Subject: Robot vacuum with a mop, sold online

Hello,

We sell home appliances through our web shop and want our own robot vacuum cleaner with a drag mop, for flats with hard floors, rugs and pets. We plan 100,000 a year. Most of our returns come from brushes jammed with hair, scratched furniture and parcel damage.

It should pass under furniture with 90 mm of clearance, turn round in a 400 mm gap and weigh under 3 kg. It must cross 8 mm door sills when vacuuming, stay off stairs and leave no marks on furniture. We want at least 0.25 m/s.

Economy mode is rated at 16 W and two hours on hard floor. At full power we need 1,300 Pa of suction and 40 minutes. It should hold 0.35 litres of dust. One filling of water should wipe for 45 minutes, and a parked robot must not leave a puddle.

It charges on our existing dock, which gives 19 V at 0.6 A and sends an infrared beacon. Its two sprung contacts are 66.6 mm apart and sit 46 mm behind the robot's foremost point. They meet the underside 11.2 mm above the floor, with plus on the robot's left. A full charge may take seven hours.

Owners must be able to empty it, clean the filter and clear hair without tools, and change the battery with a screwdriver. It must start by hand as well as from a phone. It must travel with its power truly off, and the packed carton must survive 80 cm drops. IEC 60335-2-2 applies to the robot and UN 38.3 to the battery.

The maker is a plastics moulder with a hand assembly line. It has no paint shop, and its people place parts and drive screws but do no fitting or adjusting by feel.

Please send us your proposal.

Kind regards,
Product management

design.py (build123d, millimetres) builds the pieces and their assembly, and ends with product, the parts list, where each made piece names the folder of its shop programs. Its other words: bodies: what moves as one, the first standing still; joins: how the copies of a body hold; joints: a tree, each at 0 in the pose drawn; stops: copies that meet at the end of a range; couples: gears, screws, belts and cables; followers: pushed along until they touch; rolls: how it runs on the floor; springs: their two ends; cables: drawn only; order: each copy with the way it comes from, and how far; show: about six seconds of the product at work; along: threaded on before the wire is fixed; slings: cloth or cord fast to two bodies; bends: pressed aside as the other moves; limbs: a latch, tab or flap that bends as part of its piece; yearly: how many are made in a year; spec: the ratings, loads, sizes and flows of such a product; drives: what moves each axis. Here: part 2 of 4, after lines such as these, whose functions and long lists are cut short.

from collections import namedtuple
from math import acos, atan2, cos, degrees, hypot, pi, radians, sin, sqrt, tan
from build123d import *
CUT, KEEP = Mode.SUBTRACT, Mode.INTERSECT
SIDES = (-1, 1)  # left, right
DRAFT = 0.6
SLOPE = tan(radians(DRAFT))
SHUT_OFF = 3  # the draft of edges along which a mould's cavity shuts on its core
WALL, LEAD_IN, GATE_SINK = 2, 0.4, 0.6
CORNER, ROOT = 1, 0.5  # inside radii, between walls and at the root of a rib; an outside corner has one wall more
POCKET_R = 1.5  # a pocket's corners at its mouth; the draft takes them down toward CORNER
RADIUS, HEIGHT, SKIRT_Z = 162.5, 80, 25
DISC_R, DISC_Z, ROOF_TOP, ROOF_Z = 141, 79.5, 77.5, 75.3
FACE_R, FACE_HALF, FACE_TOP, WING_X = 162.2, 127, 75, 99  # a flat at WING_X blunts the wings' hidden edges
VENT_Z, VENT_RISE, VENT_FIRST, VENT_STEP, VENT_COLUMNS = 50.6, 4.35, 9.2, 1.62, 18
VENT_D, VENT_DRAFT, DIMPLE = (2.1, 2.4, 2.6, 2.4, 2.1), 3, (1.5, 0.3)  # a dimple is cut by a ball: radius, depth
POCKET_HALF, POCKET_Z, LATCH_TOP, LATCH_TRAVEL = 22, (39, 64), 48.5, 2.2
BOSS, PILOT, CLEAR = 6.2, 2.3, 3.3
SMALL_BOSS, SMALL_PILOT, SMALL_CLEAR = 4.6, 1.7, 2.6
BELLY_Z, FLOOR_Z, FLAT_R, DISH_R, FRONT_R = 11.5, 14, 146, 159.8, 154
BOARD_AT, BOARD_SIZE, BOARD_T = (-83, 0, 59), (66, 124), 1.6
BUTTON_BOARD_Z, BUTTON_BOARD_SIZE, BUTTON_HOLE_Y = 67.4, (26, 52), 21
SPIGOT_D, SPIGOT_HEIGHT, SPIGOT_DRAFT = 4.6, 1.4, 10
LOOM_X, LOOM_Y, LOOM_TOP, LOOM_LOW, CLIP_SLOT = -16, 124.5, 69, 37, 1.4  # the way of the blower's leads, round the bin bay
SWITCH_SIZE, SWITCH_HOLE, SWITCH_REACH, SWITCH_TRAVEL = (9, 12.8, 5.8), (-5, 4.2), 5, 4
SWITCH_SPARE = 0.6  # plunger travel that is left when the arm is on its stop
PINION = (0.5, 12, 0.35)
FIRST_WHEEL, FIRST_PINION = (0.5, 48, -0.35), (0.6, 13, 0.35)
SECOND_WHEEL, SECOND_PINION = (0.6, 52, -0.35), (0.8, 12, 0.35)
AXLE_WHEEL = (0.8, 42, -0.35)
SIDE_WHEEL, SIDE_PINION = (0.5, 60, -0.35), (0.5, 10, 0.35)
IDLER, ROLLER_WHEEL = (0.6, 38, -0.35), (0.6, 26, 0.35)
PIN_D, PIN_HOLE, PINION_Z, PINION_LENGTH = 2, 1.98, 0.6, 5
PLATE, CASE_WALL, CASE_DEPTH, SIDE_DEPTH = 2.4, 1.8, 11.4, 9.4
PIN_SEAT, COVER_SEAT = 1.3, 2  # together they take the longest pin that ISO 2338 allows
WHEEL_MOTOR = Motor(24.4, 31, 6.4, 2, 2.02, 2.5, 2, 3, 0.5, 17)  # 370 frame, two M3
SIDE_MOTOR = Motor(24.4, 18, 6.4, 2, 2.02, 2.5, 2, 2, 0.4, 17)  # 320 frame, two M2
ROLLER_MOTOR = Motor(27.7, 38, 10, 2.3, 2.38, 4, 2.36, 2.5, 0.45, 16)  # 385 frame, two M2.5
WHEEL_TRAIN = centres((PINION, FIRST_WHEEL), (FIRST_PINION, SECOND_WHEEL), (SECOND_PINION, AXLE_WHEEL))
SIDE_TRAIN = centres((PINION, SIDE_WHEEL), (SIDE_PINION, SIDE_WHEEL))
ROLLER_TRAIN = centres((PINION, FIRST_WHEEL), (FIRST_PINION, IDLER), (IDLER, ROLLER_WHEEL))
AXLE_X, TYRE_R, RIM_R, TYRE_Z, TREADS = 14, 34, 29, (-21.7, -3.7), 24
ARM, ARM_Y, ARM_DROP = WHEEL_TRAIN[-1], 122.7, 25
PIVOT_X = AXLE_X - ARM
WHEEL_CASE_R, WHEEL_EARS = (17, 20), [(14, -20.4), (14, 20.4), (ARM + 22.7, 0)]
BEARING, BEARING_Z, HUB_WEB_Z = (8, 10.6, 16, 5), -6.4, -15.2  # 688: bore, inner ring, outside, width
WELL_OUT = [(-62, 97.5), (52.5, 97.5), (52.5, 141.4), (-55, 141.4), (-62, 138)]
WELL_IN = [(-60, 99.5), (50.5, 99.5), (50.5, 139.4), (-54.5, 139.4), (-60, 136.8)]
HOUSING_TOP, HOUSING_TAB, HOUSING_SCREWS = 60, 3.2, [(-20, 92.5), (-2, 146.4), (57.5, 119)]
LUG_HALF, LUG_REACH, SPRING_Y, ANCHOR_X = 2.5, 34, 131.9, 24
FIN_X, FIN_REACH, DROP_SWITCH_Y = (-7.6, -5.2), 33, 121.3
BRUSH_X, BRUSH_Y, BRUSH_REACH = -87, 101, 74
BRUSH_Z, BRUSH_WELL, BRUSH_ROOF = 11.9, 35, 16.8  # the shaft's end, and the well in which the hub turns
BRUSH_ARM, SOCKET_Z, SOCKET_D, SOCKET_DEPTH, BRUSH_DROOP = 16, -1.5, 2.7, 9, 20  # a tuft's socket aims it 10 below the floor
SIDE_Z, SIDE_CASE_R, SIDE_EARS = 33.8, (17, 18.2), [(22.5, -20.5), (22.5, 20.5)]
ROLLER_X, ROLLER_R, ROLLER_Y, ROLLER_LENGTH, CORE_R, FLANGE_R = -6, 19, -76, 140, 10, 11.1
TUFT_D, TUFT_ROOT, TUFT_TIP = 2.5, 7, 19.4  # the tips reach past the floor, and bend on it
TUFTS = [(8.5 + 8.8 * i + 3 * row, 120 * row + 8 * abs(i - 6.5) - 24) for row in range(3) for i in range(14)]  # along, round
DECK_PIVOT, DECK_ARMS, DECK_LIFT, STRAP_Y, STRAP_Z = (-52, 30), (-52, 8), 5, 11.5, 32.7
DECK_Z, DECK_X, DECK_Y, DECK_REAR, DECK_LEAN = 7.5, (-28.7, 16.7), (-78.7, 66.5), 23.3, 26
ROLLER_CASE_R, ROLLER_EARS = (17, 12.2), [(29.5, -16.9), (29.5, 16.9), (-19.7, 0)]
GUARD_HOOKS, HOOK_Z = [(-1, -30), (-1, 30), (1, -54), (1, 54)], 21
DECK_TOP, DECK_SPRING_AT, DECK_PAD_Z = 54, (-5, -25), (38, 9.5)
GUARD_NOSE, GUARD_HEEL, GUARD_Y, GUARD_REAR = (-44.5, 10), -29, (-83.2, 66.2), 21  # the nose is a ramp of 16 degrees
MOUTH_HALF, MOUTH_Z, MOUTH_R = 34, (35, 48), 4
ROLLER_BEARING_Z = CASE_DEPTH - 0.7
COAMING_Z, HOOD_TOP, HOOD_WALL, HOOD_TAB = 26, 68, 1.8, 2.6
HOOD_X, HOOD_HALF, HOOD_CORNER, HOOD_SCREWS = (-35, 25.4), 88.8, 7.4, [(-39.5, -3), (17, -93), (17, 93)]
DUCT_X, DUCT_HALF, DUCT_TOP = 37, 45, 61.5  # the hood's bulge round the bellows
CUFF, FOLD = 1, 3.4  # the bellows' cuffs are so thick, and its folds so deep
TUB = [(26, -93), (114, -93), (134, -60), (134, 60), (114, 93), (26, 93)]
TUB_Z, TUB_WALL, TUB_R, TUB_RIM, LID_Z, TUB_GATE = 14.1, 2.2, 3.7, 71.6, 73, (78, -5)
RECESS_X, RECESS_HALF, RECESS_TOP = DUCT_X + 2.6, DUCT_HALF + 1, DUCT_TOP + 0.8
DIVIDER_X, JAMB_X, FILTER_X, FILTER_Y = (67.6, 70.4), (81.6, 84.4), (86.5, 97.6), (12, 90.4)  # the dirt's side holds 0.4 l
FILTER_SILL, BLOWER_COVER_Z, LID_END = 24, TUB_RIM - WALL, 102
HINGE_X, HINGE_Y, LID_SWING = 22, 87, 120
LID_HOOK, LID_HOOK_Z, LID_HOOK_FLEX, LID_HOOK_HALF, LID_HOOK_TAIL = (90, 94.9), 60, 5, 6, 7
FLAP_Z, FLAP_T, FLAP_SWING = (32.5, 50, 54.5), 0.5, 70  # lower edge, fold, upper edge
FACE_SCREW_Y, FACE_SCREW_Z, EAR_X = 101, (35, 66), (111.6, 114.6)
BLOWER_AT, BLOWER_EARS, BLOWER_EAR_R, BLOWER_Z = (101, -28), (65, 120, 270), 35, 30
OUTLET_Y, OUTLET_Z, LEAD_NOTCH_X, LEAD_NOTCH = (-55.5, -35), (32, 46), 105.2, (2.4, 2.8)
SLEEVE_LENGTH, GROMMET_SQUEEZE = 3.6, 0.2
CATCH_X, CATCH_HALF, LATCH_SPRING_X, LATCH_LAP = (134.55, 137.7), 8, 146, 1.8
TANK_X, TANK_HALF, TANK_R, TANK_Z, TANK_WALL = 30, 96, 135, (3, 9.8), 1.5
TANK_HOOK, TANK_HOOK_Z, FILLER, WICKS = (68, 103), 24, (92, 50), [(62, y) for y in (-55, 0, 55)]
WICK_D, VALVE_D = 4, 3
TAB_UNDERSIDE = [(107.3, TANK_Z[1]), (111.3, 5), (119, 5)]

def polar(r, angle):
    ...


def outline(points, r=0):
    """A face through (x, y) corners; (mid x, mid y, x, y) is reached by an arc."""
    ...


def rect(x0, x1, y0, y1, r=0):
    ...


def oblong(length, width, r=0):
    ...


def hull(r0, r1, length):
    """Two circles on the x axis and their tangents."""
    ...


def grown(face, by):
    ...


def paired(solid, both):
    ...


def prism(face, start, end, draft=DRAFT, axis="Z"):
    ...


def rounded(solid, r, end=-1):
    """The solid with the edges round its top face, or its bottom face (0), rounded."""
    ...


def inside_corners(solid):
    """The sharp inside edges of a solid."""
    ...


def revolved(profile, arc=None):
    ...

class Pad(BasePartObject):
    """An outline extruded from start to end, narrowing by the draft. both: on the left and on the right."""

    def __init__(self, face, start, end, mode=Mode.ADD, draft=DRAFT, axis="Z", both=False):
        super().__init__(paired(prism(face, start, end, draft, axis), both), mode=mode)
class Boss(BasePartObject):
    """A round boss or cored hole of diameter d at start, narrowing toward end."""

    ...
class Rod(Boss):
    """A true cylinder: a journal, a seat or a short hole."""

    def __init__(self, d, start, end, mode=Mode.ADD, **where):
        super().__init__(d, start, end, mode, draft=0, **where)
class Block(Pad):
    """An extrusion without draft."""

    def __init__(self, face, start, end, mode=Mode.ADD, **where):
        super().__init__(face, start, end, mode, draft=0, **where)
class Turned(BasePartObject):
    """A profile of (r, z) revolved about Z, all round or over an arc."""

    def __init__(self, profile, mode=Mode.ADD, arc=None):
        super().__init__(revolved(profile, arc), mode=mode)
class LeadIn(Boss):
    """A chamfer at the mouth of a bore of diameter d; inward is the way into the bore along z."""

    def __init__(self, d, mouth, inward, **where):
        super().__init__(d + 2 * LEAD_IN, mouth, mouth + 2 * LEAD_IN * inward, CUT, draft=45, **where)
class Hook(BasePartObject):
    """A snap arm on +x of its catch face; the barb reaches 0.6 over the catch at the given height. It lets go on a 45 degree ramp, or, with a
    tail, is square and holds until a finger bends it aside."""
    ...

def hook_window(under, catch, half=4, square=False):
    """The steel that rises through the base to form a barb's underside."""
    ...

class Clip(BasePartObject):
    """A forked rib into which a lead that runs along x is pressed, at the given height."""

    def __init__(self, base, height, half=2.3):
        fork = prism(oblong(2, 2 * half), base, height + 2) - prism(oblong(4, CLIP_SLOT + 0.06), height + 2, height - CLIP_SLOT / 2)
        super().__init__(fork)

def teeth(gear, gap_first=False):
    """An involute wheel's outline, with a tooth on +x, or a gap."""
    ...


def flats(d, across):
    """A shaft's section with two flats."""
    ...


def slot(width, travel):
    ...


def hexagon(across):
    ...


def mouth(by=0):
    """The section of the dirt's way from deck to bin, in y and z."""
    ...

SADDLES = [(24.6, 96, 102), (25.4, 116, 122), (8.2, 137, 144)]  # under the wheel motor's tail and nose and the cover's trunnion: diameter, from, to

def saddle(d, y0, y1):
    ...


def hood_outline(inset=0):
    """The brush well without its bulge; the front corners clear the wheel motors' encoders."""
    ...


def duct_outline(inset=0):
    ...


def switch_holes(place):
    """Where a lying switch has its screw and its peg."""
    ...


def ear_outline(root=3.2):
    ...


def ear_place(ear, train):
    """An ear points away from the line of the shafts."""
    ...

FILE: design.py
def add_case(motor, radii, train, ears, depth, through=()):
    """The open half of a gearbox, with its motor seat and pin seats. through: ears that a mounting screw passes."""
    shape = hull(*radii, train[-1])
    add(rounded(prism(shape, depth, -PLATE), PLATE, 0))
    with Locations(*[ear_place(ear, train) for ear in ears]):
        Pad(ear_outline(6), depth, -PLATE)
    add(rounded(prism(grown(shape, -CASE_WALL), depth, 0), CASE_WALL / 2, 0), mode=CUT)
    for ear in ears:
        if ear in through:
            Boss(CLEAR + 0.1, depth, -PLATE, CUT, at=ear)
        else:
            Boss(PILOT, depth, -0.4, CUT, at=ear)
    with Locations(*[(x, 0) for x in train[:-1]]):
        Rod(4.4, 0, 0.8)
        Rod(PIN_D + 0.04, 0.8, -PIN_SEAT, CUT)  # the cover keeps the pins in
    Rod(motor.boss + 0.1, 0, -PLATE, CUT)
    Rod(motor.screw + 0.3, 0, -PLATE, CUT, at=(0, motor.holes / 2), both=True)


def add_cover(radii, train, ears, depth):
    """The lid of a gearbox; its lip laps into the case."""
    shape = hull(*radii, train[-1])
    Block(grown(shape, -CASE_WALL - 0.15), depth, depth - 0.8)
    Block(grown(shape, -CASE_WALL - 1.15), depth, depth - 0.8, CUT)
    Block(shape, depth, depth + PLATE)
    with Locations(*[ear_place(ear, train) for ear in ears]):
        Block(ear_outline(), depth, depth + PLATE)
        Rod(CLEAR, depth, depth + PLATE, CUT)
    for k, x in enumerate(train[:-1]):
        with Locations((x, 0)):
            Rod(4.4, depth, depth - 0.8)
            Rod(5, depth + PLATE, depth + PLATE + 0.8)
            seat = slot(PIN_D + 0.05, 0.4) if k else Face(Wire.make_circle(PIN_D / 2 + 0.025))  # the second seat is a slot
            Block(seat, depth - 0.8, depth + COVER_SEAT, CUT)


def add_wheel(gear, z0, z1, hub, web=None, gap_toward_motor=True):
    """A toothed rim, cored on one side down to the web at that level."""
    Block(teeth(gear, gap_first=(gear[1] % 2 == 0) == gap_toward_motor), z0, z1)
    if web:
        rim = gear[0] * (gear[1] / 2 - 1.25 + gear[2]) - 1.6
        Turned([(hub, web[0]), (rim, web[0]), (rim - 0.1, web[1]), (hub + 0.1, web[1])], CUT)


def motor_pinion(motor):
    with BuildPart() as pinion:
        Block(teeth(PINION), 0, PINION_LENGTH)
        Rod(motor.bore, 0, PINION_LENGTH, CUT)
    return pinion.part


def make_pinion():
    return motor_pinion(WHEEL_MOTOR)


def make_roller_pinion():
    return motor_pinion(ROLLER_MOTOR)


def make_first_gear():
    with BuildPart() as gear:
        add_wheel(FIRST_WHEEL, 1, 4.4, 3, (1, 2.4))
        Block(teeth(FIRST_PINION), 4.4, CASE_DEPTH - 1)
        Rod(PIN_D + 0.12, 0, CASE_DEPTH, CUT)
    return gear.part


def make_second_gear():
    with BuildPart() as gear:
        add_wheel(SECOND_WHEEL, 6.4, CASE_DEPTH - 1, 3.4, (CASE_DEPTH - 1, 8.4))
        Block(teeth(SECOND_PINION), 1, 6.4)
        Rod(PIN_D + 0.12, 0, CASE_DEPTH, CUT)
    return gear.part


def make_axle_gear():
    bore, inner, _, width = BEARING
    with BuildPart() as gear:
        add_wheel(AXLE_WHEEL, 1, 5.8, 3, (5.8, 3.4))
        Boss(5.6, 5.8, CASE_DEPTH - 1)
        Rod(3.4, CASE_DEPTH - 1, CASE_DEPTH + 1.2)
        Rod(inner - 0.6, 1, BEARING_Z + width)
        Turned([(7, 1), (8.5, 1), (8.4, 0.25), (7.1, 0.25)])  # thrust ring, which keeps the bearing in its seat
        Rod(bore - 0.03, BEARING_Z + width, BEARING_Z)
        Pad(flats(bore - 0.1, 6), BEARING_Z, HUB_WEB_Z + WALL + 0.2)
        chamfer(gear.edges().group_by(Axis.Z)[0] + gear.edges().group_by(Axis.Z)[-1], LEAD_IN)
        Boss(PILOT, HUB_WEB_Z + WALL + 0.2, 9, CUT)
    return gear.part


def wheel_case(side):
    with BuildPart() as case:
        # Spring lug; the hook passes its eye
        Pad(rect(-LUG_HALF, LUG_HALF, -LUG_REACH - 2.8, -15.5, 1), CASE_DEPTH, 7)
        Boss(2.1, CASE_DEPTH, 7, CUT, at=(0, -LUG_REACH))
        Pad(rect(*FIN_X, -FIN_REACH, -12), CASE_DEPTH, -PLATE)  # presses the drop switch over the last 6 degrees
        add_case(WHEEL_MOTOR, WHEEL_CASE_R, WHEEL_TRAIN, WHEEL_EARS, CASE_DEPTH)
        with Locations((ARM, 0)):
            Boss(20.4, -PLATE, BEARING_Z)
            Boss(BEARING[2] + 0.02, BEARING_Z, BEARING_Z + BEARING[3], CUT, draft=0.55)
            LeadIn(BEARING[2], BEARING_Z, 1)
            Rod(13.6, -PLATE, 0, CUT)
        if side < 0:
            mirror(about=Plane.XZ, mode=Mode.REPLACE)
    return case.part


def make_left_wheel_case():
    return wheel_case(-1)


def make_right_wheel_case():
    return wheel_case(1)


def make_wheel_cover():
    top = CASE_DEPTH + PLATE
    with BuildPart() as cover:
        add_cover(WHEEL_CASE_R, WHEEL_TRAIN, WHEEL_EARS, CASE_DEPTH)
        Rod(13, top, top + 2.6)  # thrust collar and trunnion
        Rod(8, top + 2.6, top + 5.2)
        chamfer(cover.edges().group_by(Axis.Z)[-1], LEAD_IN)
        Boss(8.6, CASE_DEPTH, top + 0.4, CUT)
        Boss(4.4, top, top + 3.6, CUT)
        with Locations((ARM, 0)):
            Rod(7, CASE_DEPTH - 0.8, CASE_DEPTH + PLATE + 0.4)
            Rod(3.55, CASE_DEPTH - 0.8, CASE_DEPTH + 1.2 + GATE_SINK, CUT)  # with room for the scar of the gear's gate
    return cover.part


def make_wheel_hub():
    (z0, z1), web = TYRE_Z, HUB_WEB_Z + WALL
    with BuildPart() as hub:
        Turned([(0, HUB_WEB_Z), (RIM_R - 2.2, HUB_WEB_Z), (RIM_R - 2.1, z0), (RIM_R - 0.1, z0), (RIM_R, HUB_WEB_Z), (RIM_R - 0.15, z1),
                (RIM_R - 2.05, z1), (RIM_R - 2.2, web), (0, web)])
        Boss(12, web, BEARING_Z - 0.6)
        fillet(inside_corners(hub.part), CORNER)
        with PolarLocations(0, 6, 30):
            Pad(rect(5, RIM_R - 1.5, -0.7, 0.7), web, BEARING_Z - 1.5)
        fillet(inside_corners(hub.part), ROOT)
        Rod(BEARING[1] - 0.2, BEARING_Z - 0.6, BEARING_Z)
        Pad(flats(BEARING[0] + 0.05, 6.15), BEARING_Z, web, CUT)
        Rod(CLEAR, HUB_WEB_Z, web, CUT)
    return hub.part


def make_tyre():
    """Staggered tread blocks on both sides of a middle rib."""
    z0, z1 = TYRE_Z
    middle = (z0 + z1) / 2
    with BuildPart() as tyre:
        Turned([(RIM_R - 0.1, z0), (TYRE_R - 0.8, z0), (TYRE_R - 0.1, z0 + 1), (TYRE_R, middle), (TYRE_R - 0.1, z1 - 1), (TYRE_R - 0.8, z1),
                (RIM_R - 0.15, z1), (RIM_R, HUB_WEB_Z)])
        for start, end, phase in ((z0, middle - 1, 0), (z1, middle + 1, 180 / TREADS)):
            with PolarLocations(TYRE_R, TREADS, phase):
                Pad(oblong(4, 3.2), start, end, CUT)
    return tyre.part


def crown(r, y0, y1, corner):
    """The part of a wheel housing that arches over the tyre."""
    drum = Solid.make_cylinder(r, 60, Plane((AXLE_X, 90, TYRE_R), (0, 0, -1), (0, 1, 0)))
    arch = (prism(rect(AXLE_X - r - 1, AXLE_X + r + 1, y0, y1), TYRE_R, TYRE_R + r + 1) & drum).solid()
    return arch.fillet(corner, [edge for edge in arch.edges() if edge.center().Z > TYRE_R + 1])


def dropped_x(face, z):
    """Where an upright face of the arm passes a height when the wheel hangs fully out."""
    return PIVOT_X + (z - TYRE_R) * tan(radians(ARM_DROP)) + face / cos(radians(ARM_DROP))


def drop_switch(side):
    fin = dropped_x(FIN_X[1] - SLOPE * CASE_DEPTH, HOUSING_TOP + SWITCH_SIZE[2] / 2 + 1.2)
    return Location((fin + SWITCH_REACH - SWITCH_TRAVEL + SWITCH_SPARE, side * DROP_SWITCH_Y, HOUSING_TOP), (0, 0, 180))


def housing_saddles():
    """The room of the motor's tail and of the trunnion in a housing's side walls."""
    within = prism(grown(outline(WELL_OUT), 0.7), TYRE_R, HOUSING_TOP, SHUT_OFF)
    return [saddle(*sizes) & within for sizes in SADDLES[::2]]


def wheel_housing(side):
    peg, screw = switch_holes(drop_switch(1))
    with BuildPart() as housing:
        add(rounded(prism(outline(WELL_OUT, POCKET_R + WALL), TYRE_R, HOUSING_TOP), CORNER + WALL))
        add(crown(TYRE_R + 3.5, WELL_OUT[0][1], 122.2, CORNER + WALL))
        for (x, y), turn in zip(HOUSING_SCREWS, (90, -90, 180)):
            Block(outline([(6, 3.6), (0, 3.6), (-3.6, 0, 0, -3.6), (6, -3.6)]).moved(Location((x, y), turn)), TYRE_R, TYRE_R + HOUSING_TAB)
            Rod(CLEAR, TYRE_R, TYRE_R + HOUSING_TAB, CUT, at=(x, y))
        add(rounded(prism(outline(WELL_IN, POCKET_R), TYRE_R, HOUSING_TOP - WALL), CORNER), mode=CUT)
        add([crown(TYRE_R + 1.5, WELL_IN[0][1], 120.2, CORNER), *housing_saddles()], mode=CUT)
        # Seats for the chassis's two spigots; the second is a slot that points at the first
        first, second = HOUSING_SCREWS[:2]
        Boss(SPIGOT_D + 0.1, TYRE_R, TYRE_R + SPIGOT_HEIGHT + 0.2, CUT, draft=SPIGOT_DRAFT, at=first)
        seat = slot(SPIGOT_D + 0.1, 0.5).moved(Location(second, degrees(atan2(second[1] - first[1], second[0] - first[0]))))
        Pad(seat, TYRE_R, TYRE_R + SPIGOT_HEIGHT + 0.2, CUT, draft=SPIGOT_DRAFT)
        with Locations((-8, LOOM_Y), (42, LOOM_Y)):
            Clip(HOUSING_TOP, LOOM_TOP, half=2.1)
        # Upper stop over the axle; the slot's end is the lower stop
        Pad(rect(AXLE_X - 1.2, AXLE_X + 1.2, 124, 140), HOUSING_TOP - WALL, TYRE_R + WHEEL_CASE_R[1])
        Block(rect(PIVOT_X, dropped_x(LUG_HALF, HOUSING_TOP), SPRING_Y - 3, SPRING_Y + 3), HOUSING_TOP - WALL, HOUSING_TOP, CUT)
        window = rect(PIVOT_X + FIN_X[0] - 0.8, dropped_x(FIN_X[1], HOUSING_TOP) + 0.8, ARM_Y - PLATE - 0.7, SPRING_Y + 3)
        Block(window, HOUSING_TOP - WALL, HOUSING_TOP, CUT)
        # Anchor with a notch for the spring's hook, and the seat of the drop switch
        Pad(rect(ANCHOR_X - 0.08, ANCHOR_X + 3, SPRING_Y - 5, SPRING_Y + 5), HOUSING_TOP, TYRE_R + LUG_REACH + 3.5)
        Pad(rect(ANCHOR_X - 1, ANCHOR_X + 4, SPRING_Y - 0.8, SPRING_Y + 0.8), TYRE_R + LUG_REACH + 4, TYRE_R + LUG_REACH - 0.4, CUT)
        with Locations(screw):
            Boss(SMALL_BOSS, -1, -9)
            Boss(SMALL_PILOT + 0.05, 0, -8, CUT)
        with Locations(peg):
            Rod(2.1, 0, 3)
        if side < 0:
            mirror(about=Plane.XZ, mode=Mode.REPLACE)
    return housing.part


def make_left_wheel_housing():
    return wheel_housing(-1)


def make_right_wheel_housing():
    return wheel_housing(1)


# ---- Side brushes

SIDE_TIP = SIDE_Z - BRUSH_Z  # the output shaft's end, in the gearbox's frame
SIDE_NECK = SIDE_Z - BRUSH_ROOF
HUB_TOP, HUB_FOOT = BRUSH_ROOF - 0.3 - BRUSH_Z, -3.7
BARB_Y, BARB_Z = 2.1, 3.8  # the tip of a hub's barb; its underside and the shaft's notch slope at 45 degrees
TUFT_SOCKETS = [Rot(0, 0, a) * Pos(BRUSH_ARM, 0, SOCKET_Z) for a in (0, 180)]
DROOP = Rot(0, BRUSH_DROOP, 0)


def make_side_case():
    with BuildPart() as case:
        add_case(SIDE_MOTOR, SIDE_CASE_R, SIDE_TRAIN, SIDE_EARS, SIDE_DEPTH, through=SIDE_EARS)
        with Locations((SIDE_TRAIN[-1], 0)):
            Rod(5, -PLATE, -PLATE - GATE_SINK)
            Rod(2.65, 0, -1.4 - GATE_SINK, CUT)  # with room for the scar of the gear's gate
    return case.part


def make_side_cover():
    with BuildPart() as cover:
        add_cover(SIDE_CASE_R, SIDE_TRAIN, SIDE_EARS, SIDE_DEPTH)
        with Locations((SIDE_TRAIN[-1], 0)):
            Rod(11, SIDE_DEPTH, SIDE_DEPTH - 0.8)
            Boss(11.4, SIDE_DEPTH + PLATE, SIDE_NECK)
            Boss(7.2, SIDE_DEPTH - 0.8, SIDE_NECK, CUT)
    return cover.part


def make_side_gear():
    with BuildPart() as gear:
        add_wheel(SIDE_WHEEL, 1, 4, 2.6, (1, 2.2))
        Block(teeth(SIDE_PINION), 4, SIDE_DEPTH - 1)
        Rod(PIN_D + 0.12, 0, SIDE_DEPTH, CUT)
    return gear.part


def make_side_output_gear():
    top = SIDE_DEPTH - 1
    with BuildPart() as gear:
        add_wheel(SIDE_WHEEL, 5, top, 3, (5, 6.4))
        Boss(3.7, 5, 0.2)  # its shoulder takes the floor's push on the brush
        Boss(2.45, 0.2, -1.2)
        Boss(7, top, SIDE_NECK + 0.3)
        Pad(flats(6.6, 5), SIDE_NECK + 0.3, SIDE_TIP)
        chamfer(gear.edges().group_by(Axis.Z)[0] + gear.edges().group_by(Axis.Z)[-1], LEAD_IN)
        Boss(1.75, SIDE_TIP, top - 0.5, CUT)  # cored, so that the shaft doesn't sink
        # Notches for the hub's snap arms
        tip, shoulder = SIDE_TIP - BARB_Z, SIDE_NECK + 0.3
        Block(outline([(BARB_Y - 0.1, shoulder), (BARB_Y + 0.9, shoulder), (BARB_Y + 0.9, tip + 0.92), (BARB_Y - 0.1, tip - 0.08)]), -1.4, 1.4, CUT,
              axis="X", both=True)
    return gear.part


def hub_snap():
    """A snap arm that grips the shaft, and the steel that rises from below to form its barb's underside."""
    y, z, top = BARB_Y, BARB_Z, HUB_TOP - 0.2
    arm = outline([(y, -1.7), (3.9, -1.7), (3.85, top), (y + 0.45, top), (y, z + 0.15)])
    steel = outline([(y - 0.3, HUB_FOOT - 1), (y + 0.7, HUB_FOOT - 1), (y + 0.7, z - 0.7), (y - 0.3, z + 0.3)])
    return (prism(arm, -2, 2, 0, "X") & prism(rect(-1.05, 1.05, 1, 5), -1.7, HUB_TOP),
            prism(steel, -2, 2, 0, "X") & prism(rect(-1.3, 1.3, 1.9, 2.65), HUB_FOOT, HUB_TOP))


def brush_blank():
    """The hub as moulded: a dome that rides over sills, and two arms along x. z = 0 is the shaft's end."""
    lean = tan(radians(BRUSH_DROOP))
    side = outline([(4, HUB_FOOT), (BRUSH_ARM + lean * (HUB_FOOT - SOCKET_Z), HUB_FOOT), (BRUSH_ARM + 2.4 * lean, SOCKET_Z + 2.4),
                    (BRUSH_ARM + 2.4 * lean + 0.1, HUB_TOP), (9.4, HUB_TOP), (9.4, -1.2), (4, -2.2)])
    section = outline([(-0.9, HUB_FOOT), (0.9, HUB_FOOT), (2.3, HUB_FOOT + 1.5), (2.4, HUB_TOP), (-2.4, HUB_TOP), (-2.3, HUB_FOOT + 1.5)])
    arm = prism(side, -3, 3, 0, "Y") & prism(section, 0, 20, 0, "X")
    with BuildPart() as hub:
        Turned([(0, -1.6), (2.6, -1.6), (2.7, HUB_FOOT), (5, HUB_FOOT), (10.3, -1.5), (10.4, HUB_TOP), (8.5, HUB_TOP), (8.4, -0.2), (5.1, -1.5),
                (5, HUB_TOP), (0, HUB_TOP)])
        add([arm, arm.mirror(Plane.YZ)])
        Pad(oblong(18.4, 4.6), -1.6, HUB_TOP)
        Pad(flats(6.75, 5.15), HUB_TOP, 0, CUT)
        # Two snap arms, free to bend outward; the rest of the bore's flats drives the hub
        snap, steel = hub_snap()
        Pad(rect(-1.6, 1.6, 2.45, 5.3), HUB_TOP, -1.4, CUT, both=True)
        add(paired(snap, True))
        add(paired(steel, True), mode=CUT)
    return hub.part


def make_brush_hub():
    """The tufting machine drills a socket into each arm, aimed down at the floor."""
    hole = revolved([(0, -SOCKET_DEPTH - 0.8), (SOCKET_D / 2, -SOCKET_DEPTH), (SOCKET_D / 2, 1), (0, 1)]).rotate(Axis.Y, 90)
    with BuildPart() as hub:
        add(brush_blank())
        add([place * DROOP * hole for place in TUFT_SOCKETS], mode=CUT)
    return hub.part


def make_side_tuft():
    """Straight nylon bristles that fan out. They leave the socket along its axis, and the floor bends them up; the socket's mouth is the origin."""
    reach, height, lean = BRUSH_REACH - BRUSH_ARM, BRUSH_Z + SOCKET_Z, tan(radians(BRUSH_DROOP))
    root = Solid.make_cone(1.39, 1.3, SOCKET_DEPTH, Plane((0, 0, 0), z_dir=(-1, 0, 0))) + Solid.make_cylinder(1.35, 3, Plane.YZ)
    with BuildPart() as tuft:
        add(DROOP * root)
        for drop, count, spread in ((height - 0.45, 9, 9), (height - 2.2, 8, 8)):
            pitch, fan = 2 * spread / (count - 1), [(1, 1), (1, -1)]
            for k in range(count):
                y = k * pitch - spread
                tip = sqrt(reach**2 - y * y) - 0.5
                fan += [(tip, y - 0.4), (tip, y + 0.4)] + [(0.42 * reach, (y + pitch / 2) * 0.46)] * (k < count - 1)
            sag = (lean * reach + drop) / 4  # half way along an arc that starts on the socket's axis
            side = outline([(0, 0.4), (reach / 2, 0.4 - sag, reach, 0.4 - drop), (reach, -0.4 - drop), (reach / 2, -0.4 - sag, 0, -0.4)])
            add(prism(outline(fan), 1, -height - 1, 0) & prism(side, -12, 12, 0, "Y"))
    return tuft.part


# ---- Brush deck

ROLLER_DRIVE = Plane((ROLLER_X - ROLLER_TRAIN[-1] * cos(radians(DECK_LEAN)), DECK_Y[1] + PLATE,
                      ROLLER_R + ROLLER_TRAIN[-1] * sin(radians(DECK_LEAN))), (cos(radians(DECK_LEAN)), 0, -sin(radians(DECK_LEAN))),
                      (0, 1, 0)).location
DECK_SCREWS = [(p.X, p.Z) for p in ((ROLLER_DRIVE * Pos(*ear)).position for ear in ROLLER_EARS[:2])]
DECK_HOOKS = [Location((DECK_X[s > 0] + s * 1.5, y), 90 - 90 * s) for s, y in GUARD_HOOKS]


def vault(inset):
    """The tunnel over the roller, with the chamber that leads to the bin: their outside, or at an inset their inside."""
    top = ROLLER_R + 22.5 - inset
    tunnel = prism(rect(DECK_X[0] + inset, DECK_X[1] - inset, DECK_Y[0] + inset, DECK_Y[1] + (-inset if inset else 2)), DECK_Z, top)
    tunnel = tunnel.fillet(11 - inset, tunnel.edges().group_by(Axis.Z)[-1].filter_by(Axis.Y))
    if inset:
        ends = tunnel.faces().sort_by(Axis.Y)
        tunnel = tunnel.fillet(CORNER, [edge for end in (ends[0], ends[-1]) for edge in end.edges() if edge.center().Z > DECK_Z + 1])
    chamber = prism(rect(-12 + inset, DECK_REAR - inset, -41 + inset, 41 - inset, 3.8 - inset), DECK_Z, DECK_TOP - inset)
    return tunnel + rounded(chamber, CORNER + WALL - inset)


def arch(r):
    """The roller's cap and its notch in the deck, about the roller's axis; they widen toward their foot."""
    foot = ROLLER_R - DECK_Z
    half = r + foot * tan(radians(SHUT_OFF))
    return outline([(half, foot), (-half, foot), (-r, 0), (0, -r, r, 0)])


def cap_notch():
    return prism(arch(12.15).rotate(Axis.Z, 180).translate((ROLLER_X, ROLLER_R)), DECK_Y[0] - 3, DECK_Y[0] + 4, 0, "Y")


def under_arm():
    """The room under a deck arm; its sides lean, and so do those of the arm's buttress."""
    return prism(rect(DECK_PIVOT[0] - 11, DECK_X[0] + 1, -4, 4), DECK_PIVOT[1] - 1.5, DECK_Z, -SHUT_OFF)


def make_brush_deck():
    (pivot_x, pivot_z), end = DECK_PIVOT, DECK_Y[1]
    with BuildPart() as deck:
        add(vault(0))
        fillet(inside_corners(deck.part), CORNER)
        for (x, z), foot in zip(DECK_SCREWS, DECK_PAD_Z):
            Pad(rect(x - 3.2, x + 3.4, end - 8, end + 2), foot, z + 3.1)
        with Locations(*DECK_HOOKS):
            Pad(rect(-2, 0.1, -5, 5), DECK_Z, HOOK_Z)
        # Ribbed arms with trunnions; their tails meet the upper stops
        with Locations(*[(0, y) for y in DECK_ARMS]):
            Block(rect(pivot_x - 11, DECK_X[0] + 1, -4, 4), pivot_z - 1.5, pivot_z + 1.5)
            add(prism(rect(DECK_X[0] - 1.6, DECK_X[0] + 1, -6, 6), pivot_z - 1.5, DECK_Z) & under_arm())
            Rod(5, -7.2, 7.2, axis="Y", at=DECK_PIVOT)
            keel = outline([(-9, -1.5), (-2, -6), (4, -6), (11.8, -1.5)]).translate(DECK_PIVOT)
            add(prism(keel, -2, 2, 0, "Y") & prism(rect(pivot_x - 10, pivot_x + 13, -1.2, 1.2), pivot_z - 1.5, pivot_z - 7))
            Pad(rect(pivot_x + 5, DECK_X[0] + 1.5, -1.1, 1.1), pivot_z + 1.5, pivot_z + 5.5)
        Boss(5.5, DECK_TOP, DECK_TOP + 3, draft=8, at=DECK_SPRING_AT)
        add([vault(WALL), cap_notch()], mode=CUT)
        Block(rect(-40, 30, end, end + 5), 0, 60, CUT)
        Rod(12.2, end, end - 3, CUT, axis="Y", at=(ROLLER_X, ROLLER_R))
        for at in DECK_SCREWS:
            Rod(PILOT, end, end - 6.6, CUT, axis="Y", at=at)
        Block(mouth(CUFF), DECK_REAR - 4, DECK_REAR + 1, CUT, axis="X")
    return deck.part


def make_roller_case():
    with BuildPart() as case:
        add_case(ROLLER_MOTOR, ROLLER_CASE_R, ROLLER_TRAIN, ROLLER_EARS, CASE_DEPTH, through=ROLLER_EARS[:2])
        with Locations((ROLLER_TRAIN[-1], 0)):
            Rod(12, 0.8, -PLATE - 1.9)
            Boss(8.24, -PLATE - 1.9, 0.8, CUT)
    return case.part


def make_roller_cover():
    """Carries the ball bearing beside the roller gear's teeth."""
    _, _, seat, width = BEARING
    shoulder = ROLLER_BEARING_Z + width
    with BuildPart() as cover:
        add_cover(ROLLER_CASE_R, ROLLER_TRAIN, ROLLER_EARS, CASE_DEPTH)
        with Locations((ROLLER_TRAIN[-1], 0)):
            Boss(20.4, CASE_DEPTH + PLATE, shoulder + 1.2)
            Boss(seat + 0.02, CASE_DEPTH, shoulder, CUT, draft=0.55)
            LeadIn(seat, CASE_DEPTH, 1)
            Rod(13.6, shoulder, shoulder + 1.2, CUT)
    return cover.part


def make_idler_gear():
    with BuildPart() as gear:
        add_wheel(IDLER, 6.4, CASE_DEPTH - 1, 2.4, (CASE_DEPTH - 1, 8.4))
        Boss(4.5, 6.4, 1)
        Rod(PIN_D + 0.12, 0, CASE_DEPTH, CUT)
    return gear.part


def make_roller_gear():
    with BuildPart() as gear:
        add_wheel(ROLLER_WHEEL, 6.4, CASE_DEPTH - 1, 0, gap_toward_motor=False)
        Rod(BEARING[1] - 0.6, CASE_DEPTH - 1, ROLLER_BEARING_Z)
        Rod(BEARING[0] - 0.03, ROLLER_BEARING_Z, ROLLER_BEARING_Z + BEARING[3])
        Boss(9.6, 6.4, 1)
        Rod(8, 1, -4.7)
        Pad(hexagon(6.8), -4.7, -9.5)
        chamfer(gear.edges().group_by(Axis.Z)[0] + gear.edges().group_by(Axis.Z)[-1], LEAD_IN)
        Boss(3.8, -9.5, ROLLER_BEARING_Z + 3, CUT)
    return gear.part


def roller_tube():
    """The core as moulded, along z from the bearing end; the drive end has a hexagon socket."""
    end, (_, _, seat, width) = ROLLER_LENGTH, BEARING
    with BuildPart() as core:
        Turned([(0, 0), (FLANGE_R, 0), (FLANGE_R, 3.4), (CORE_R, 4.1), (CORE_R, end - 7.5), (6.2, end - 5.6), (6.2, end - 2), (FLANGE_R, end - 1.5),
                (FLANGE_R, end - 0.2), (6, end), (0, end)])
        Boss(seat + 0.02, 0, width, CUT, draft=0.55)
        LeadIn(seat, 0, 1)
        Boss(14.6, width, width + 0.5, CUT)
        Boss(11.8, width, end - 8.5, CUT, draft=0.5)
        Pad(hexagon(7.1), end, end - 5.4, CUT)
    return core.part


def make_roller_core():
    hole = revolved([(0, TUFT_ROOT - 0.75), (TUFT_D / 2, TUFT_ROOT), (TUFT_D / 2, CORE_R + 1), (0, CORE_R + 1)]).rotate(Axis.Y, 90)
    with BuildPart() as core:
        add(roller_tube())
        with Locations(*[Location((0, 0, z), (0, 0, angle)) for z, angle in TUFTS]):
            add(hole, mode=CUT)
    return core.part


def make_roller_tuft():
    with BuildPart() as tuft:
        Turned([(0, TUFT_ROOT), (TUFT_D / 2 + 0.04, TUFT_ROOT), (TUFT_D / 2 + 0.04, CORE_R + 0.3), (3, TUFT_TIP), (0, TUFT_TIP)])
        with PolarLocations(0, 2, 0, 180):
            Block(oblong(8, 0.5), CORE_R + 4, TUFT_TIP, CUT)
    return tuft.part


def make_roller_cap():
    """Carries the roller's bearing; z = 0 is the roller's end, and its foot points to +y."""
    foot = ROLLER_R - DECK_Z
    with BuildPart() as cap:
        Block(arch(12), -2.9, -0.6)
        Block(outline([(14, foot), (-14, foot), (-14, 0), (0, -14, 14, 0)]), -4.6, -2.9)
        Turned([(4.2, -4.6), (9.7, -4.6), (9.6, -2.5), (4.3, -2.5)], CUT)
        Rod(BEARING[1] - 0.6, -0.6, 0)
        Rod(BEARING[0] - 0.03, 0, BEARING[3])
        chamfer(cap.edges().group_by(Axis.Z)[-1], LEAD_IN)
        Boss(4.6, -4.6, BEARING[3] - 1.6, CUT)
    return cap.part


def ramp_flanks():
    return prism(rect(0, 30, -38.8, 38.8), 4, 34, SHUT_OFF)


def ramp_room():
    back = 20.6 + (31.5 - 4) * tan(radians(SHUT_OFF))
    return prism(outline([(13.6, 4), (13.8, 9.6), (20, 31.5), (20.6, 31.5), (back, 4)]), -40, 40, 0, "Y") & ramp_flanks()


def guard_nose(profile):
    """A section drawn across the guard's front edge."""
    return prism(outline(profile), *GUARD_Y, 0, "Y") & prism(rect(-50, -25, *GUARD_Y), DECK_Z - WALL, BELLY_Z, SHUT_OFF)

def make_brush_guard():
    under, (x, z) = DECK_Z - WALL, GUARD_NOSE
    with BuildPart() as guard:
        Pad(rect(GUARD_HEEL, GUARD_REAR, *GUARD_Y), under, DECK_Z)
        Pad(rect(0, DECK_REAR + 1, -41, 41, 1), under, DECK_Z)
        add(guard_nose([(GUARD_HEEL + 1, under), (GUARD_HEEL + 1, DECK_Z), (-30.6, DECK_Z), (-32.2, 8.4), (-38, z - 0.05), (x, z + 0.55), (x, z),
                        (GUARD_HEEL, under)]))  # rides over sills
        Pad(rect(ROLLER_X - 16.5, 12, -73, 61, 1), DECK_Z, under, CUT)
        Pad(rect(12.1, 13.7, -73, 61), DECK_Z, 10)
        Pad(rect(ROLLER_X - 9, ROLLER_X + 9, -82.8, -80.8), DECK_Z, 10.4)  # keeps the roller's cap in
        ramp = prism(outline([(12.2, DECK_Z), (12.3, 10), (18.7, 33), (20.6, 33), (20.6, 31.5), (14.5, DECK_Z)]), -40, 40, 0, "Y")
        add(ramp & ramp_flanks())
        add(ramp_room(), mode=CUT)
        with Locations(*DECK_HOOKS):
            Hook(DECK_Z, HOOK_Z)
            add(hook_window(under, HOOK_Z), mode=CUT)
    return guard.part


def make_guard_lip():
    with BuildPart() as lip:
        Block(rect(-72, 60, 0.4, 8.6, 0.5), 0, 1)
    return lip.part


def make_pivot_strap():
    with BuildPart() as strap:
        Block(oblong(8, 2 * STRAP_Y + 8, 3), 0, WALL)
        Rod(CLEAR, 0, WALL, CUT, at=(0, STRAP_Y), both=True)
    return strap.part


def hood_notches():
    """The deck's arms and its gearbox pass the hood's front wall."""
    x = HOOD_X[0]
    arms = [prism(rect(x - 1.5, x + 4, y - 5.3, y + 5.3), COAMING_Z, DECK_PIVOT[1] + 7.8, SHUT_OFF) for y in DECK_ARMS]
    return [*arms, prism(rect(x - 2.2, x + HOOD_CORNER + 3, DECK_Y[1] - 2.4, HOOD_HALF - HOOD_WALL - 0.4), COAMING_Z, 54, SHUT_OFF)]


def make_deck_hood():
    """Shuts the brush well off from the electrics and from the bin bay, and holds the fixed end of the bellows."""
    x = HOOD_X[1]
    with BuildPart() as hood:
        Pad(hood_outline(), COAMING_Z, HOOD_TOP)
        fillet(hood.edges().group_by(Axis.Z)[-1].sort_by(Axis.X)[:-1], CORNER + HOOD_WALL)
        add(rounded(prism(rect(x - 8, DUCT_X, -DUCT_HALF, DUCT_HALF, POCKET_R + HOOD_WALL), COAMING_Z, DUCT_TOP), CORNER + HOOD_WALL))
        Pad(rect(x - 2.2, x, -97.2, 97.2), COAMING_Z, HOOD_TOP)
        Pad(hood_outline(HOOD_WALL), COAMING_Z, HOOD_TOP - WALL, CUT)
        Pad(duct_outline(HOOD_WALL), COAMING_Z, DUCT_TOP - WALL, CUT)
        fillet([edge for edge in inside_corners(hood.part) if edge.center().X > x - 2 or abs(edge.center().Y) < HOOD_HALF - HOOD_WALL], CORNER)
        for at, turn in zip(HOOD_SCREWS, (0, 90, -90)):
            Block(outline([(5.5, 3.6), (0, 3.6), (-3.6, 0, 0, -3.6), (5.5, -3.6)]).moved(Location(at, turn)), COAMING_Z, COAMING_Z + HOOD_TAB)
            Rod(CLEAR, COAMING_Z, COAMING_Z + HOOD_TAB, CUT, at=at)
        add(hood_notches(), mode=CUT)
        Block(mouth(CUFF), DUCT_X - 4, DUCT_X + 1, CUT, axis="X")
        Boss(4, HOOD_TOP - WALL, HOOD_TOP - WALL - 2.5, draft=20, at=DECK_SPRING_AT)
        with Locations(*[Location((LOOM_X, y), 90) for y in (-75, 0, 75)]):
            Clip(HOOD_TOP, LOOM_TOP)
    return hood.part


BELLOWS_SPAN = DUCT_X - HOOD_WALL - DECK_REAR + SLOPE * (COAMING_Z - DECK_Z)


def folded(half):
    """A duct along x whose two halves mirror each other, through (distance from its middle, offset from the mouth's outline)."""
    stations = [(-d, by) for d, by in half[::-1]] + half
    return Solid.make_loft([Plane.YZ.offset(x) * mouth(by).translate((0, -sum(MOUTH_Z) / 2)).outer_wire() for x, by in stations], ruled=True)


def bellows_bore():
    quarter = BELLOWS_SPAN / 4
    return folded([(0.5, 0), (quarter - 0.2, FOLD), (quarter + 0.1, FOLD), (2 * quarter - 0.6, 0), (2 * quarter + 30, 0)])


def make_duct_bellows():
    """Two folds of soft rubber (30 Shore A) let the deck rise with the dirt's way open and nothing rubbing. It is moulded as the deck hangs at rest."""
    quarter = BELLOWS_SPAN / 4
    with BuildPart() as bellows:
        add(folded([(0.2, CUFF), (quarter - 0.55, CUFF + FOLD), (quarter + 0.45, CUFF + FOLD), (2 * quarter - 0.25, CUFF),
                    (2 * quarter + HOOD_WALL, CUFF)]))
        add(bellows_bore(), mode=CUT)
    return bellows.part


def frame_gasket(width, height, web, thickness, r=2):
    with BuildPart() as gasket:
        Block(oblong(width + 2 * web, height + 2 * web, r + web), 0, thickness)
        Block(oblong(width, height, r), 0, thickness, CUT)
    return gasket.part


def make_mouth_gasket():
    """Seals the hood to the bin, and holds the bin back against its catch; neither moves at work."""
    return frame_gasket(2 * (MOUTH_HALF + CUFF), MOUTH_Z[1] - MOUTH_Z[0] + 2 * CUFF, 4, 4, MOUTH_R + CUFF)


# ---- Bin


def ear_face(k, z):
    """The front (0) or rear (1) face of the tub's ears at a height."""
    return EAR_X[k] + (1 - 2 * k) * SLOPE * (TUB_RIM - z)


BLOWER_FEET = [(BLOWER_AT[0] + x, BLOWER_AT[1] + y) for x, y in (polar(BLOWER_EAR_R, a) for a in BLOWER_EARS)]
BLOWER_SEAT = BLOWER_Z - 1 + GROMMET_SQUEEZE
LID_HOOKS = [Location((LID_HOOK[0], s * LID_HOOK[1]), 90 * s) * Rot(180, 0, 0) for s in SIDES]
TUB_RIM_SHAPE = grown(outline(TUB, TUB_R), SLOPE * (TUB_RIM - TUB_Z))


def lead_notches():
    """The blower's leads leave by these, each in a grommet under the blower's cover."""
    width, depth = LEAD_NOTCH
    return paired(prism(oblong(width + 0.2, 5).translate((LEAD_NOTCH_X, 92.5)), TUB_RIM, BLOWER_COVER_Z - depth, SHUT_OFF), True)


def clean_side(play=0):
    """The blower cover's outline: it lies in a rebate of the rim, on the divider and behind the filter."""
    x0, x1, y = DIVIDER_X[0] + 0.5 - play, FILTER_X[1] + 0.75 - play, FILTER_Y[0] - 0.85 + play
    return (grown(TUB_RIM_SHAPE, play - 1.2) & outline([(x0, -100), (140, -100), (140, 100), (x1, 100), (x1, y), (x0, y)])).face()


def make_blower_cover():
    """Keeps the dirt out of the blower when the bin is tipped."""
    with BuildPart() as cover:
        Block(clean_side(), BLOWER_COVER_Z, TUB_RIM)
    return cover.part


def make_lead_grommet():
    """The lead runs along z; the flange lies inside the tub."""
    width, depth = LEAD_NOTCH
    with BuildPart() as grommet:
        Block(rect(-width / 2 - 1.2, width / 2 + 1.2, -depth / 2 - 1.2, depth / 2), -1, 0)
        Block(oblong(1.12 * width, depth), 0, TUB_WALL)
        Rod(1.25, -1, TUB_WALL, CUT)
    return grommet.part


def make_mouth_flap():
    """The air lifts it; at rest it keeps the dust in. Its fold is y = 0."""
    low, fold, high = FLAP_Z
    with BuildPart() as flap:
        Block(rect(-MOUTH_HALF - 3, MOUTH_HALF + 3, low - fold, high - fold, 1), 0, FLAP_T)
    return flap.part


def tub_ear():
    """The plan of an ear at the rim; its rounded roots run into the tub's wall."""
    x0, x1 = EAR_X
    plan = (grown(TUB_RIM_SHAPE, -0.05) + rect(x0, x1, 90, 106)).face()
    plan = plan.fillet_2d(POCKET_R, [v for v in plan.vertices() if 90 < v.Y < 100 and min(abs(v.X - x0), abs(v.X - x1)) < 0.001])
    return ((plan & rect(x0 - 4, x1 + 4, 85, 110)) - grown(TUB_RIM_SHAPE, -1.5)).face()


def make_bin_tub():
    floor, (d0, d1), (j0, j1), (y0, y1), back = TUB_Z + TUB_WALL, DIVIDER_X, JAMB_X, FILTER_Y, FILTER_X[1] + 0.05
    with BuildPart() as tub:
        add(rounded(prism(outline(TUB, TUB_R), TUB_Z, TUB_RIM, -DRAFT), CORNER + TUB_WALL, 0))
        # A recess in the front wall takes the hood's bulge
        recess = rect(16, RECESS_X, -RECESS_HALF, RECESS_HALF, POCKET_R + 0.1)
        shelf = rounded(prism(grown(recess, TUB_WALL), floor, RECESS_TOP + TUB_WALL), CORNER + TUB_WALL)
        add(prism(grown(outline(TUB, TUB_R), -TUB_WALL), floor, TUB_RIM, -DRAFT) - shelf, mode=CUT)
        add(rounded(prism(recess, TUB_Z, RECESS_TOP), CORNER), mode=CUT)
        # Stepped divider, the jambs of the filter's window, and the guides of the filter frame
        Pad(outline([(d0, -92.4), (d1, -92.4), (d1, y0 - 3), (back + 2.7, y0 - 3), (back + 2.7, y0 + 4.5), (back, y0 + 4.5), (back, y0 - 0.3),
                     (j1, y0 - 0.3), (j1, 92.4), (j0, 92.4), (j0, y0 - 0.3), (d0, y0 - 0.3)]), floor, TUB_RIM)
        Pad(rect(back, back + 2.7, y1 - 4.5, 92.4), floor, TUB_RIM)
        fillet(inside_corners(tub.part), CORNER)
        Pad(rect(j0 - 1, j1 + 1, y0 + 5, y1 - 5), TUB_RIM, FILTER_SILL, CUT)
        # Ears for the face, hinge lugs and the catches of the lid
        Pad(tub_ear(), TUB_RIM, 28, both=True)
        Block(outline([(26.5, TUB_RIM - 3), (26.5, TUB_RIM), (HINGE_X + 3, TUB_RIM), (HINGE_X - 3, TUB_RIM, HINGE_X, TUB_RIM - 3)]), HINGE_Y + 0.15,
              HINGE_Y + 4, axis="Y", both=True)
        Pad(rect(LID_HOOK[0] - LID_HOOK_HALF - 1, LID_HOOK[0] + LID_HOOK_HALF + 1, 92.5, LID_HOOK[1] + 0.22), TUB_RIM, LID_HOOK_Z, both=True)
        Block(clean_side(0.15), BLOWER_COVER_Z, TUB_RIM, CUT)
        with Locations(*BLOWER_FEET):
            Boss(BOSS + 0.3, floor, BLOWER_SEAT)
            Boss(PILOT, BLOWER_SEAT, floor, CUT)
        Block(mouth(), RECESS_X - 2, RECESS_X + 4, CUT, axis="X")
        Block(rect(*OUTLET_Y, *OUTLET_Z, 2), 130, 136, CUT, axis="X")
        for z in FACE_SCREW_Z:
            Rod(CLEAR, EAR_X[0] - 1, EAR_X[1] + 1, CUT, axis="X", at=(FACE_SCREW_Y, z), both=True)
        Rod(PIN_HOLE, HINGE_Y, HINGE_Y + 5, CUT, axis="Y", at=(HINGE_X, TUB_RIM), both=True)
        add(lead_notches(), mode=CUT)
    return tub.part


def make_bin_lid():
    swing = radians(LID_SWING)
    tail = (TUB[0][0] - 0.5 - HINGE_X + (LID_Z - TUB_RIM) * sin(swing)) / -cos(swing)
    with BuildPart() as lid:
        Block((TUB_RIM_SHAPE & rect(0, LID_END, -100, 100)).face(), LID_Z, FACE_TOP)
        Block(rect(HINGE_X - tail, 30, -HINGE_Y + 0.15, HINGE_Y - 0.15, 1), LID_Z, FACE_TOP)
        Block(rect(LID_HOOK[0] - 12, LID_HOOK[0] + 10, 90, LID_HOOK[1] + 4, 2), LID_Z, FACE_TOP, both=True)
        with Locations(*LID_HOOKS):
            Hook(-LID_Z, -LID_HOOK_Z, LID_HOOK_HALF, LID_HOOK_TAIL)
            add(hook_window(-FACE_TOP, -LID_HOOK_Z, LID_HOOK_HALF, True), mode=CUT)
        knuckle = outline([(HINGE_X + 3, LID_Z), (HINGE_X - 3, LID_Z), (HINGE_X - 2.9, TUB_RIM), (HINGE_X, TUB_RIM - 2.9, HINGE_X + 2.9, TUB_RIM)])
        add(paired(prism(knuckle, HINGE_Y - 5, HINGE_Y, 0, "Y") & prism(rect(10, 30, HINGE_Y - 4.2, HINGE_Y - 0.15), LID_Z, TUB_RIM - 4), True))
        Rod(2.2, HINGE_Y - 5, HINGE_Y, CUT, axis="Y", at=(HINGE_X, TUB_RIM), both=True)
    return lid.part


def make_lid_gasket():
    """Runs round the dirt's side only: on the rim, the blower cover's edge and the filter frame."""
    box, x0, x1, y = TUB_RIM_SHAPE.bounding_box(), DIVIDER_X[0] - 0.6, FILTER_X[1] - 1.1, FILTER_Y[0] + 0.5
    front, half = box.min.X, box.max.Y
    with BuildPart() as gasket:
        Block(outline([(front, -half), (x0 + 4, -half), (x0 + 4, y - 4), (x1 + 4, y - 4), (x1 + 4, half), (front, half)], 2), 0, 2)
        Block(outline([(front + 4, 4 - half), (x0, 4 - half), (x0, y), (x1, y), (x1, half - 4), (front + 4, half - 4)], 2), 0, 2, CUT)
    return gasket.part


def face_drum(inset):
    return Solid.make_cylinder(FACE_R - inset, HEIGHT + 30, Plane((0, 0, 0), x_dir=(-1, 0, 0)))


def latch_pocket():
    return prism(rect(-POCKET_HALF, POCKET_HALF, *POCKET_Z, 3), RADIUS + 1, CATCH_X[1] - 2, DRAFT, "X")


def vents():
    """The tapered exhaust holes, and the dimples that border them."""
    (ball, depth), taper, out = DIMPLE, tan(radians(VENT_DRAFT)), []
    for angle in (s * (VENT_FIRST + VENT_STEP * column) for column in range(VENT_COLUMNS + 3) for s in SIDES):
        x, y = polar(FACE_R, angle)
        for row in range(-4, 5):
            z = VENT_Z + row * VENT_RISE
            if abs(row) <= 2 and abs(angle) < VENT_FIRST + VENT_STEP * (VENT_COLUMNS - 0.5):
                r = VENT_D[row + 2] / 2
                out.append(Solid.make_cone(r - 4.2 * taper, r + 2 * taper, 6.2, Plane((x - 4.2, y, z), z_dir=(1, 0, 0))))
            else:
                out.append(Solid.make_sphere(ball, Plane((*polar(FACE_R + ball - depth, angle), z), x_dir=(x, y, 0))))
    return out


def make_bin_face():
    front, tube = EAR_X[1] + 0.1, CATCH_X[1] + 0.2
    with BuildPart() as face:
        # Plenum behind the holes, cut to the tub's outline
        Pad(rect(-103.5, 103.5, 27.3, 74.3), RADIUS, front, axis="X")
        Pad(rect(-101, 101, 29.3, 72.1), front, RADIUS, CUT, axis="X")
        Pad(rect(-POCKET_HALF - 1.8, POCKET_HALF + 1.8, POCKET_Z[0] - 1.8, POCKET_Z[1] + 1.8, 4.8), RADIUS + 1, tube, axis="X")
        add(face_drum(1), mode=KEEP)
        add((face_drum(0) - face_drum(WALL)) & prism(rect(-FACE_HALF, FACE_HALF, SKIRT_Z - 0.3, FACE_TOP), WING_X, 165, DRAFT, "X"))
        fillet(inside_corners(face.part).filter_by_position(Axis.Z, 0, FACE_TOP - 2), ROOT)
        Pad(grown(outline(TUB, TUB_R), 0.2), TUB_Z, HEIGHT, CUT, draft=-DRAFT)
        Block(rect(130, tube, -CATCH_HALF - 0.3, CATCH_HALF + 0.3), 70, HEIGHT, CUT)
        for z in FACE_SCREW_Z:
            add(paired(Solid.make_cone(BOSS / 2, BOSS / 2 + 0.15, 15, Plane((ear_face(1, z), FACE_SCREW_Y, z), z_dir=(1, 0, 0))), True) & face_drum(1))
            Rod(PILOT, EAR_X[0], 124.3, CUT, axis="X", at=(FACE_SCREW_Y, z), both=True)
        add(latch_pocket(), mode=CUT)
        add(vents(), mode=CUT)
    return face.part


def latch_room():
    return prism(rect(CATCH_X[1] + 0.5, 158.4, -18.6, 18.6, 2), POCKET_Z[0], LATCH_TOP - WALL)


def make_bin_latch():
    """A finger ledge that is pressed down; its plate closes the pocket and ends in the catch."""
    (x0, x1), foot, half = CATCH_X, POCKET_Z[0] + 0.25 + LATCH_TRAVEL, POCKET_HALF - 0.4
    nose = FACE_R - 0.2
    corner = sqrt(nose**2 - half**2)
    seam, plate = foot + 2, POCKET_HALF + LATCH_LAP
    with BuildPart() as latch:
        Pad(outline([(x0, half), (x0, -half), (corner, -half), (nose, 0, corner, half)]), foot, LATCH_TOP)
        fillet(latch.edges().group_by(Axis.Z)[-1].sort_by(Axis.X)[-1], 2)
        chamfer(latch.edges().group_by(Axis.Z)[0].filter_by(Axis.X), (seam - foot) / cos(radians(DRAFT)))
        add(latch_room(), mode=CUT)
        Boss(4.2, LATCH_TOP - WALL, foot + 1.5, at=(LATCH_SPRING_X, 0))
        # The plate's edges slide between the tub and the ends of the pocket's side walls
        Pad(rect(x0 + SLOPE * (seam - foot), x1 + SLOPE * (LATCH_TOP - seam), -plate, plate), seam, 71.8)
        Pad(rect(x0 + 0.35, x1 - 0.25, -CATCH_HALF, CATCH_HALF), 71.8, ROOF_Z + 1.7)
        Block(outline([(x0, ROOF_Z - 0.6), (x1 - 0.9, ROOF_Z + 1.8), (x0, ROOF_Z + 1.8)]), -10, 10, CUT, axis="Y")  # lead-in
        # A bevel behind the tip finds the shell's slot
        Block(outline([(x1 - 1, ROOF_Z + 1.8), (x1, ROOF_Z + 1), (x1, ROOF_Z + 1.8)]), -10, 10, CUT, axis="Y")
    return latch.part


FILTER_SIZE = (FILTER_Y[1] - FILTER_Y[0], TUB_RIM - TUB_Z - TUB_WALL, FILTER_X[1] - FILTER_X[0])
MESH_SIZE = (66, 46)


def make_filter_frame():
    """A wedge that follows the draft of its slot, so that the foam is squeezed evenly."""
    width, height, depth = FILTER_SIZE
    half, over = height / 2 + 1, depth + 2
    with BuildPart() as frame:
        Pad(oblong(width, height, 1), 0, over)
        Pad(oblong(width - 4, height - 4), 0, depth - 1.4, CUT)
        with Locations((-width / 4 + 1, 0), (width / 4 - 1, 0)):
            Block(oblong(width / 2 - 4.5, height - 8, 1), 0, over, CUT)
        wedge = outline([(-half, depth - 2 * SLOPE), (half, depth + 2 * SLOPE * (height + 1)), (half, over + 1), (-half, over + 1)])
        Block(wedge, -width, width, CUT, axis="X")
        chamfer(frame.faces().sort_by(Axis.Z)[-1].outer_wire().edges(), 0.7)  # clears the round corners of its slot
    return frame.part


def make_filter_pleats():
    """Pleated HEPA paper between two glued edge bands."""
    width, height, depth = FILTER_SIZE
    half, rise, folds = width / 2 - 2.15, depth - 1.4, 36
    ridge = [(-half + 2 * half * k / folds, (rise - 1.6) * (k % 2)) for k in range(folds + 1)]
    with BuildPart() as pleats:
        Block(outline(ridge + [(x, z + 1.6) for x, z in ridge[::-1]]), -height / 2 + 2.6, height / 2 - 2.6, axis="Y")
        Block(rect(-half, half, height / 2 - 2.7, height / 2 - 2.12), 0, rise, both=True)
    return pleats.part


def make_filter_foam():
    with BuildPart() as foam:
        Block(oblong(*FILTER_SIZE[:2], 1), 0, 3)
    return foam.part


def make_filter_mesh():
    """Laminated to the foam, within the jambs, so that it comes out with the filter to be brushed."""
    with BuildPart() as mesh:
        Block(oblong(*MESH_SIZE, 1), 0, 0.3)
    return mesh.part


def make_outlet_gasket():
    return frame_gasket(OUTLET_Y[1] - OUTLET_Y[0], OUTLET_Z[1] - OUTLET_Z[0], 3.5, 3)


# ---- Mop


def tank_outline(inset=0):
    r, half = TANK_R - inset, TANK_HALF - inset
    x = sqrt(r * r - half * half)
    return outline([(TANK_X + inset, half), (TANK_X + inset, -half), (x, -half), (r, 0, x, half)], 6 - inset)


TANK_HOOKS = [Location((TANK_HOOK[0], s * TANK_HOOK[1]), 90 * s) for s in SIDES]


def make_tank():
    z0, z1 = TANK_Z
    with BuildPart() as tank:
        add(rounded(prism(tank_outline(), z1, z0), 1.5 * TANK_WALL, 0))
        add(rounded(prism(tank_outline(TANK_WALL), z1, z0 + TANK_WALL), TANK_WALL / 2, 0), mode=CUT)
        with Locations(*[(x, y) for x in (48, 80) for y in (-28, 28)], (110, 0)):
            Pad(oblong(1.2, 36), z0 + TANK_WALL, z1)  # baffles that carry the lid
        fillet(inside_corners(tank.part), ROOT)
        with Locations(*WICKS):
            Rod(WICK_D + 3, z0 + TANK_WALL, z0 + 3)
            Rod(WICK_D, z0, z0 + 3, CUT)
            Block(oblong(WICK_D + 5, 1.5), z0 + TANK_WALL, z0 + 3, CUT)  # lets the last water reach the wick
    return tank.part


def make_tank_lid():
    z = TANK_Z[1]
    top = z + TANK_WALL
    with BuildPart() as lid:
        Block(tank_outline(TANK_WALL + 0.2), z, z - 1)
        Block(tank_outline(TANK_WALL + 1.4), z, z - 1, CUT)
        Block(tank_outline(), z, top)
        Block(rect(TANK_HOOK[0] - 9, TANK_HOOK[0] + 9, TANK_HALF - 3, TANK_HOOK[1] + 4, 2), z, top, both=True)
        # A finger pulls each hook off its catch by these tabs
        x, ((y0, _), (y1, low), (y2, _)) = TANK_HOOK[0], TAB_UNDERSIDE
        tab = outline([(y0 - 0.8, z), *TAB_UNDERSIDE, (y2, low + TANK_WALL), (y1 + 0.7, low + TANK_WALL), (y0 + 0.7, top), (y0 - 0.8, top)])
        add(paired(prism(tab, x - 8, x + 8, 0, "X") & prism(rect(x - 7, x + 7, 100, 125), TANK_Z[0], top + 1), True))
        Rod(9, z, top, CUT, at=FILLER)
        with Locations(*TANK_HOOKS):
            Hook(top, TANK_HOOK_Z)
            add(hook_window(z, TANK_HOOK_Z), mode=CUT)
    return lid.part


def make_tank_plug():
    """A bead keeps it in. Water leaves the tank only as air comes in by the valve in its bore."""
    r = VALVE_D / 2
    with BuildPart() as plug:
        Turned([(r, 1.6), (6.5, 1.6), (6.5, 0), (4.7, 0), (4.7, -1.6), (5, -1.9), (4, -3.4), (3, -3.4), (3.1, 0), (r, 0)])
    return plug.part


def make_vent_valve():
    """A duckbill that opens at 0.5 kPa, ten times the water's head: only the pull of a drying cloth draws water. Its flange stands on z = 0."""
    with BuildPart() as valve:
        Turned([(0.9, 0.6), (2.6, 0.6), (2.6, 0), (VALVE_D / 2 + 0.1, 0), (VALVE_D / 2 + 0.1, -4.6), (0, -4.6), (0, -2), (0.9, -2)])
        Block(outline([(0.3, -4.7), (2, -4.7), (2, -1.8)]), -2, 2, CUT, axis="X", both=True)
    return valve.part


def make_wick():
    """Hard-pressed felt; the three pass about 1.5 ml a minute to a damp cloth."""
    with BuildPart() as wick:
        Rod(WICK_D + 0.4, 0, 4.4)
    return wick.part


def make_mop_cloth():
    with BuildPart() as cloth:
        Block(tank_outline(), 0, 2)
    return cloth.part


def make_hook_tape():
    with BuildPart() as tape:
        Block(oblong(14, 110), 0, 1)
    return tape.part


# ---- Boards


def bare_board(size, holes, thickness=BOARD_T, r=2):
    with BuildPart() as board:
        Block(oblong(*size, r), 0, thickness)
        with Locations(*holes):
            Rod(2.4, 0, thickness, CUT)
    return board.part


BUTTON_HOLES = [(0, s * BUTTON_HOLE_Y) for s in SIDES]
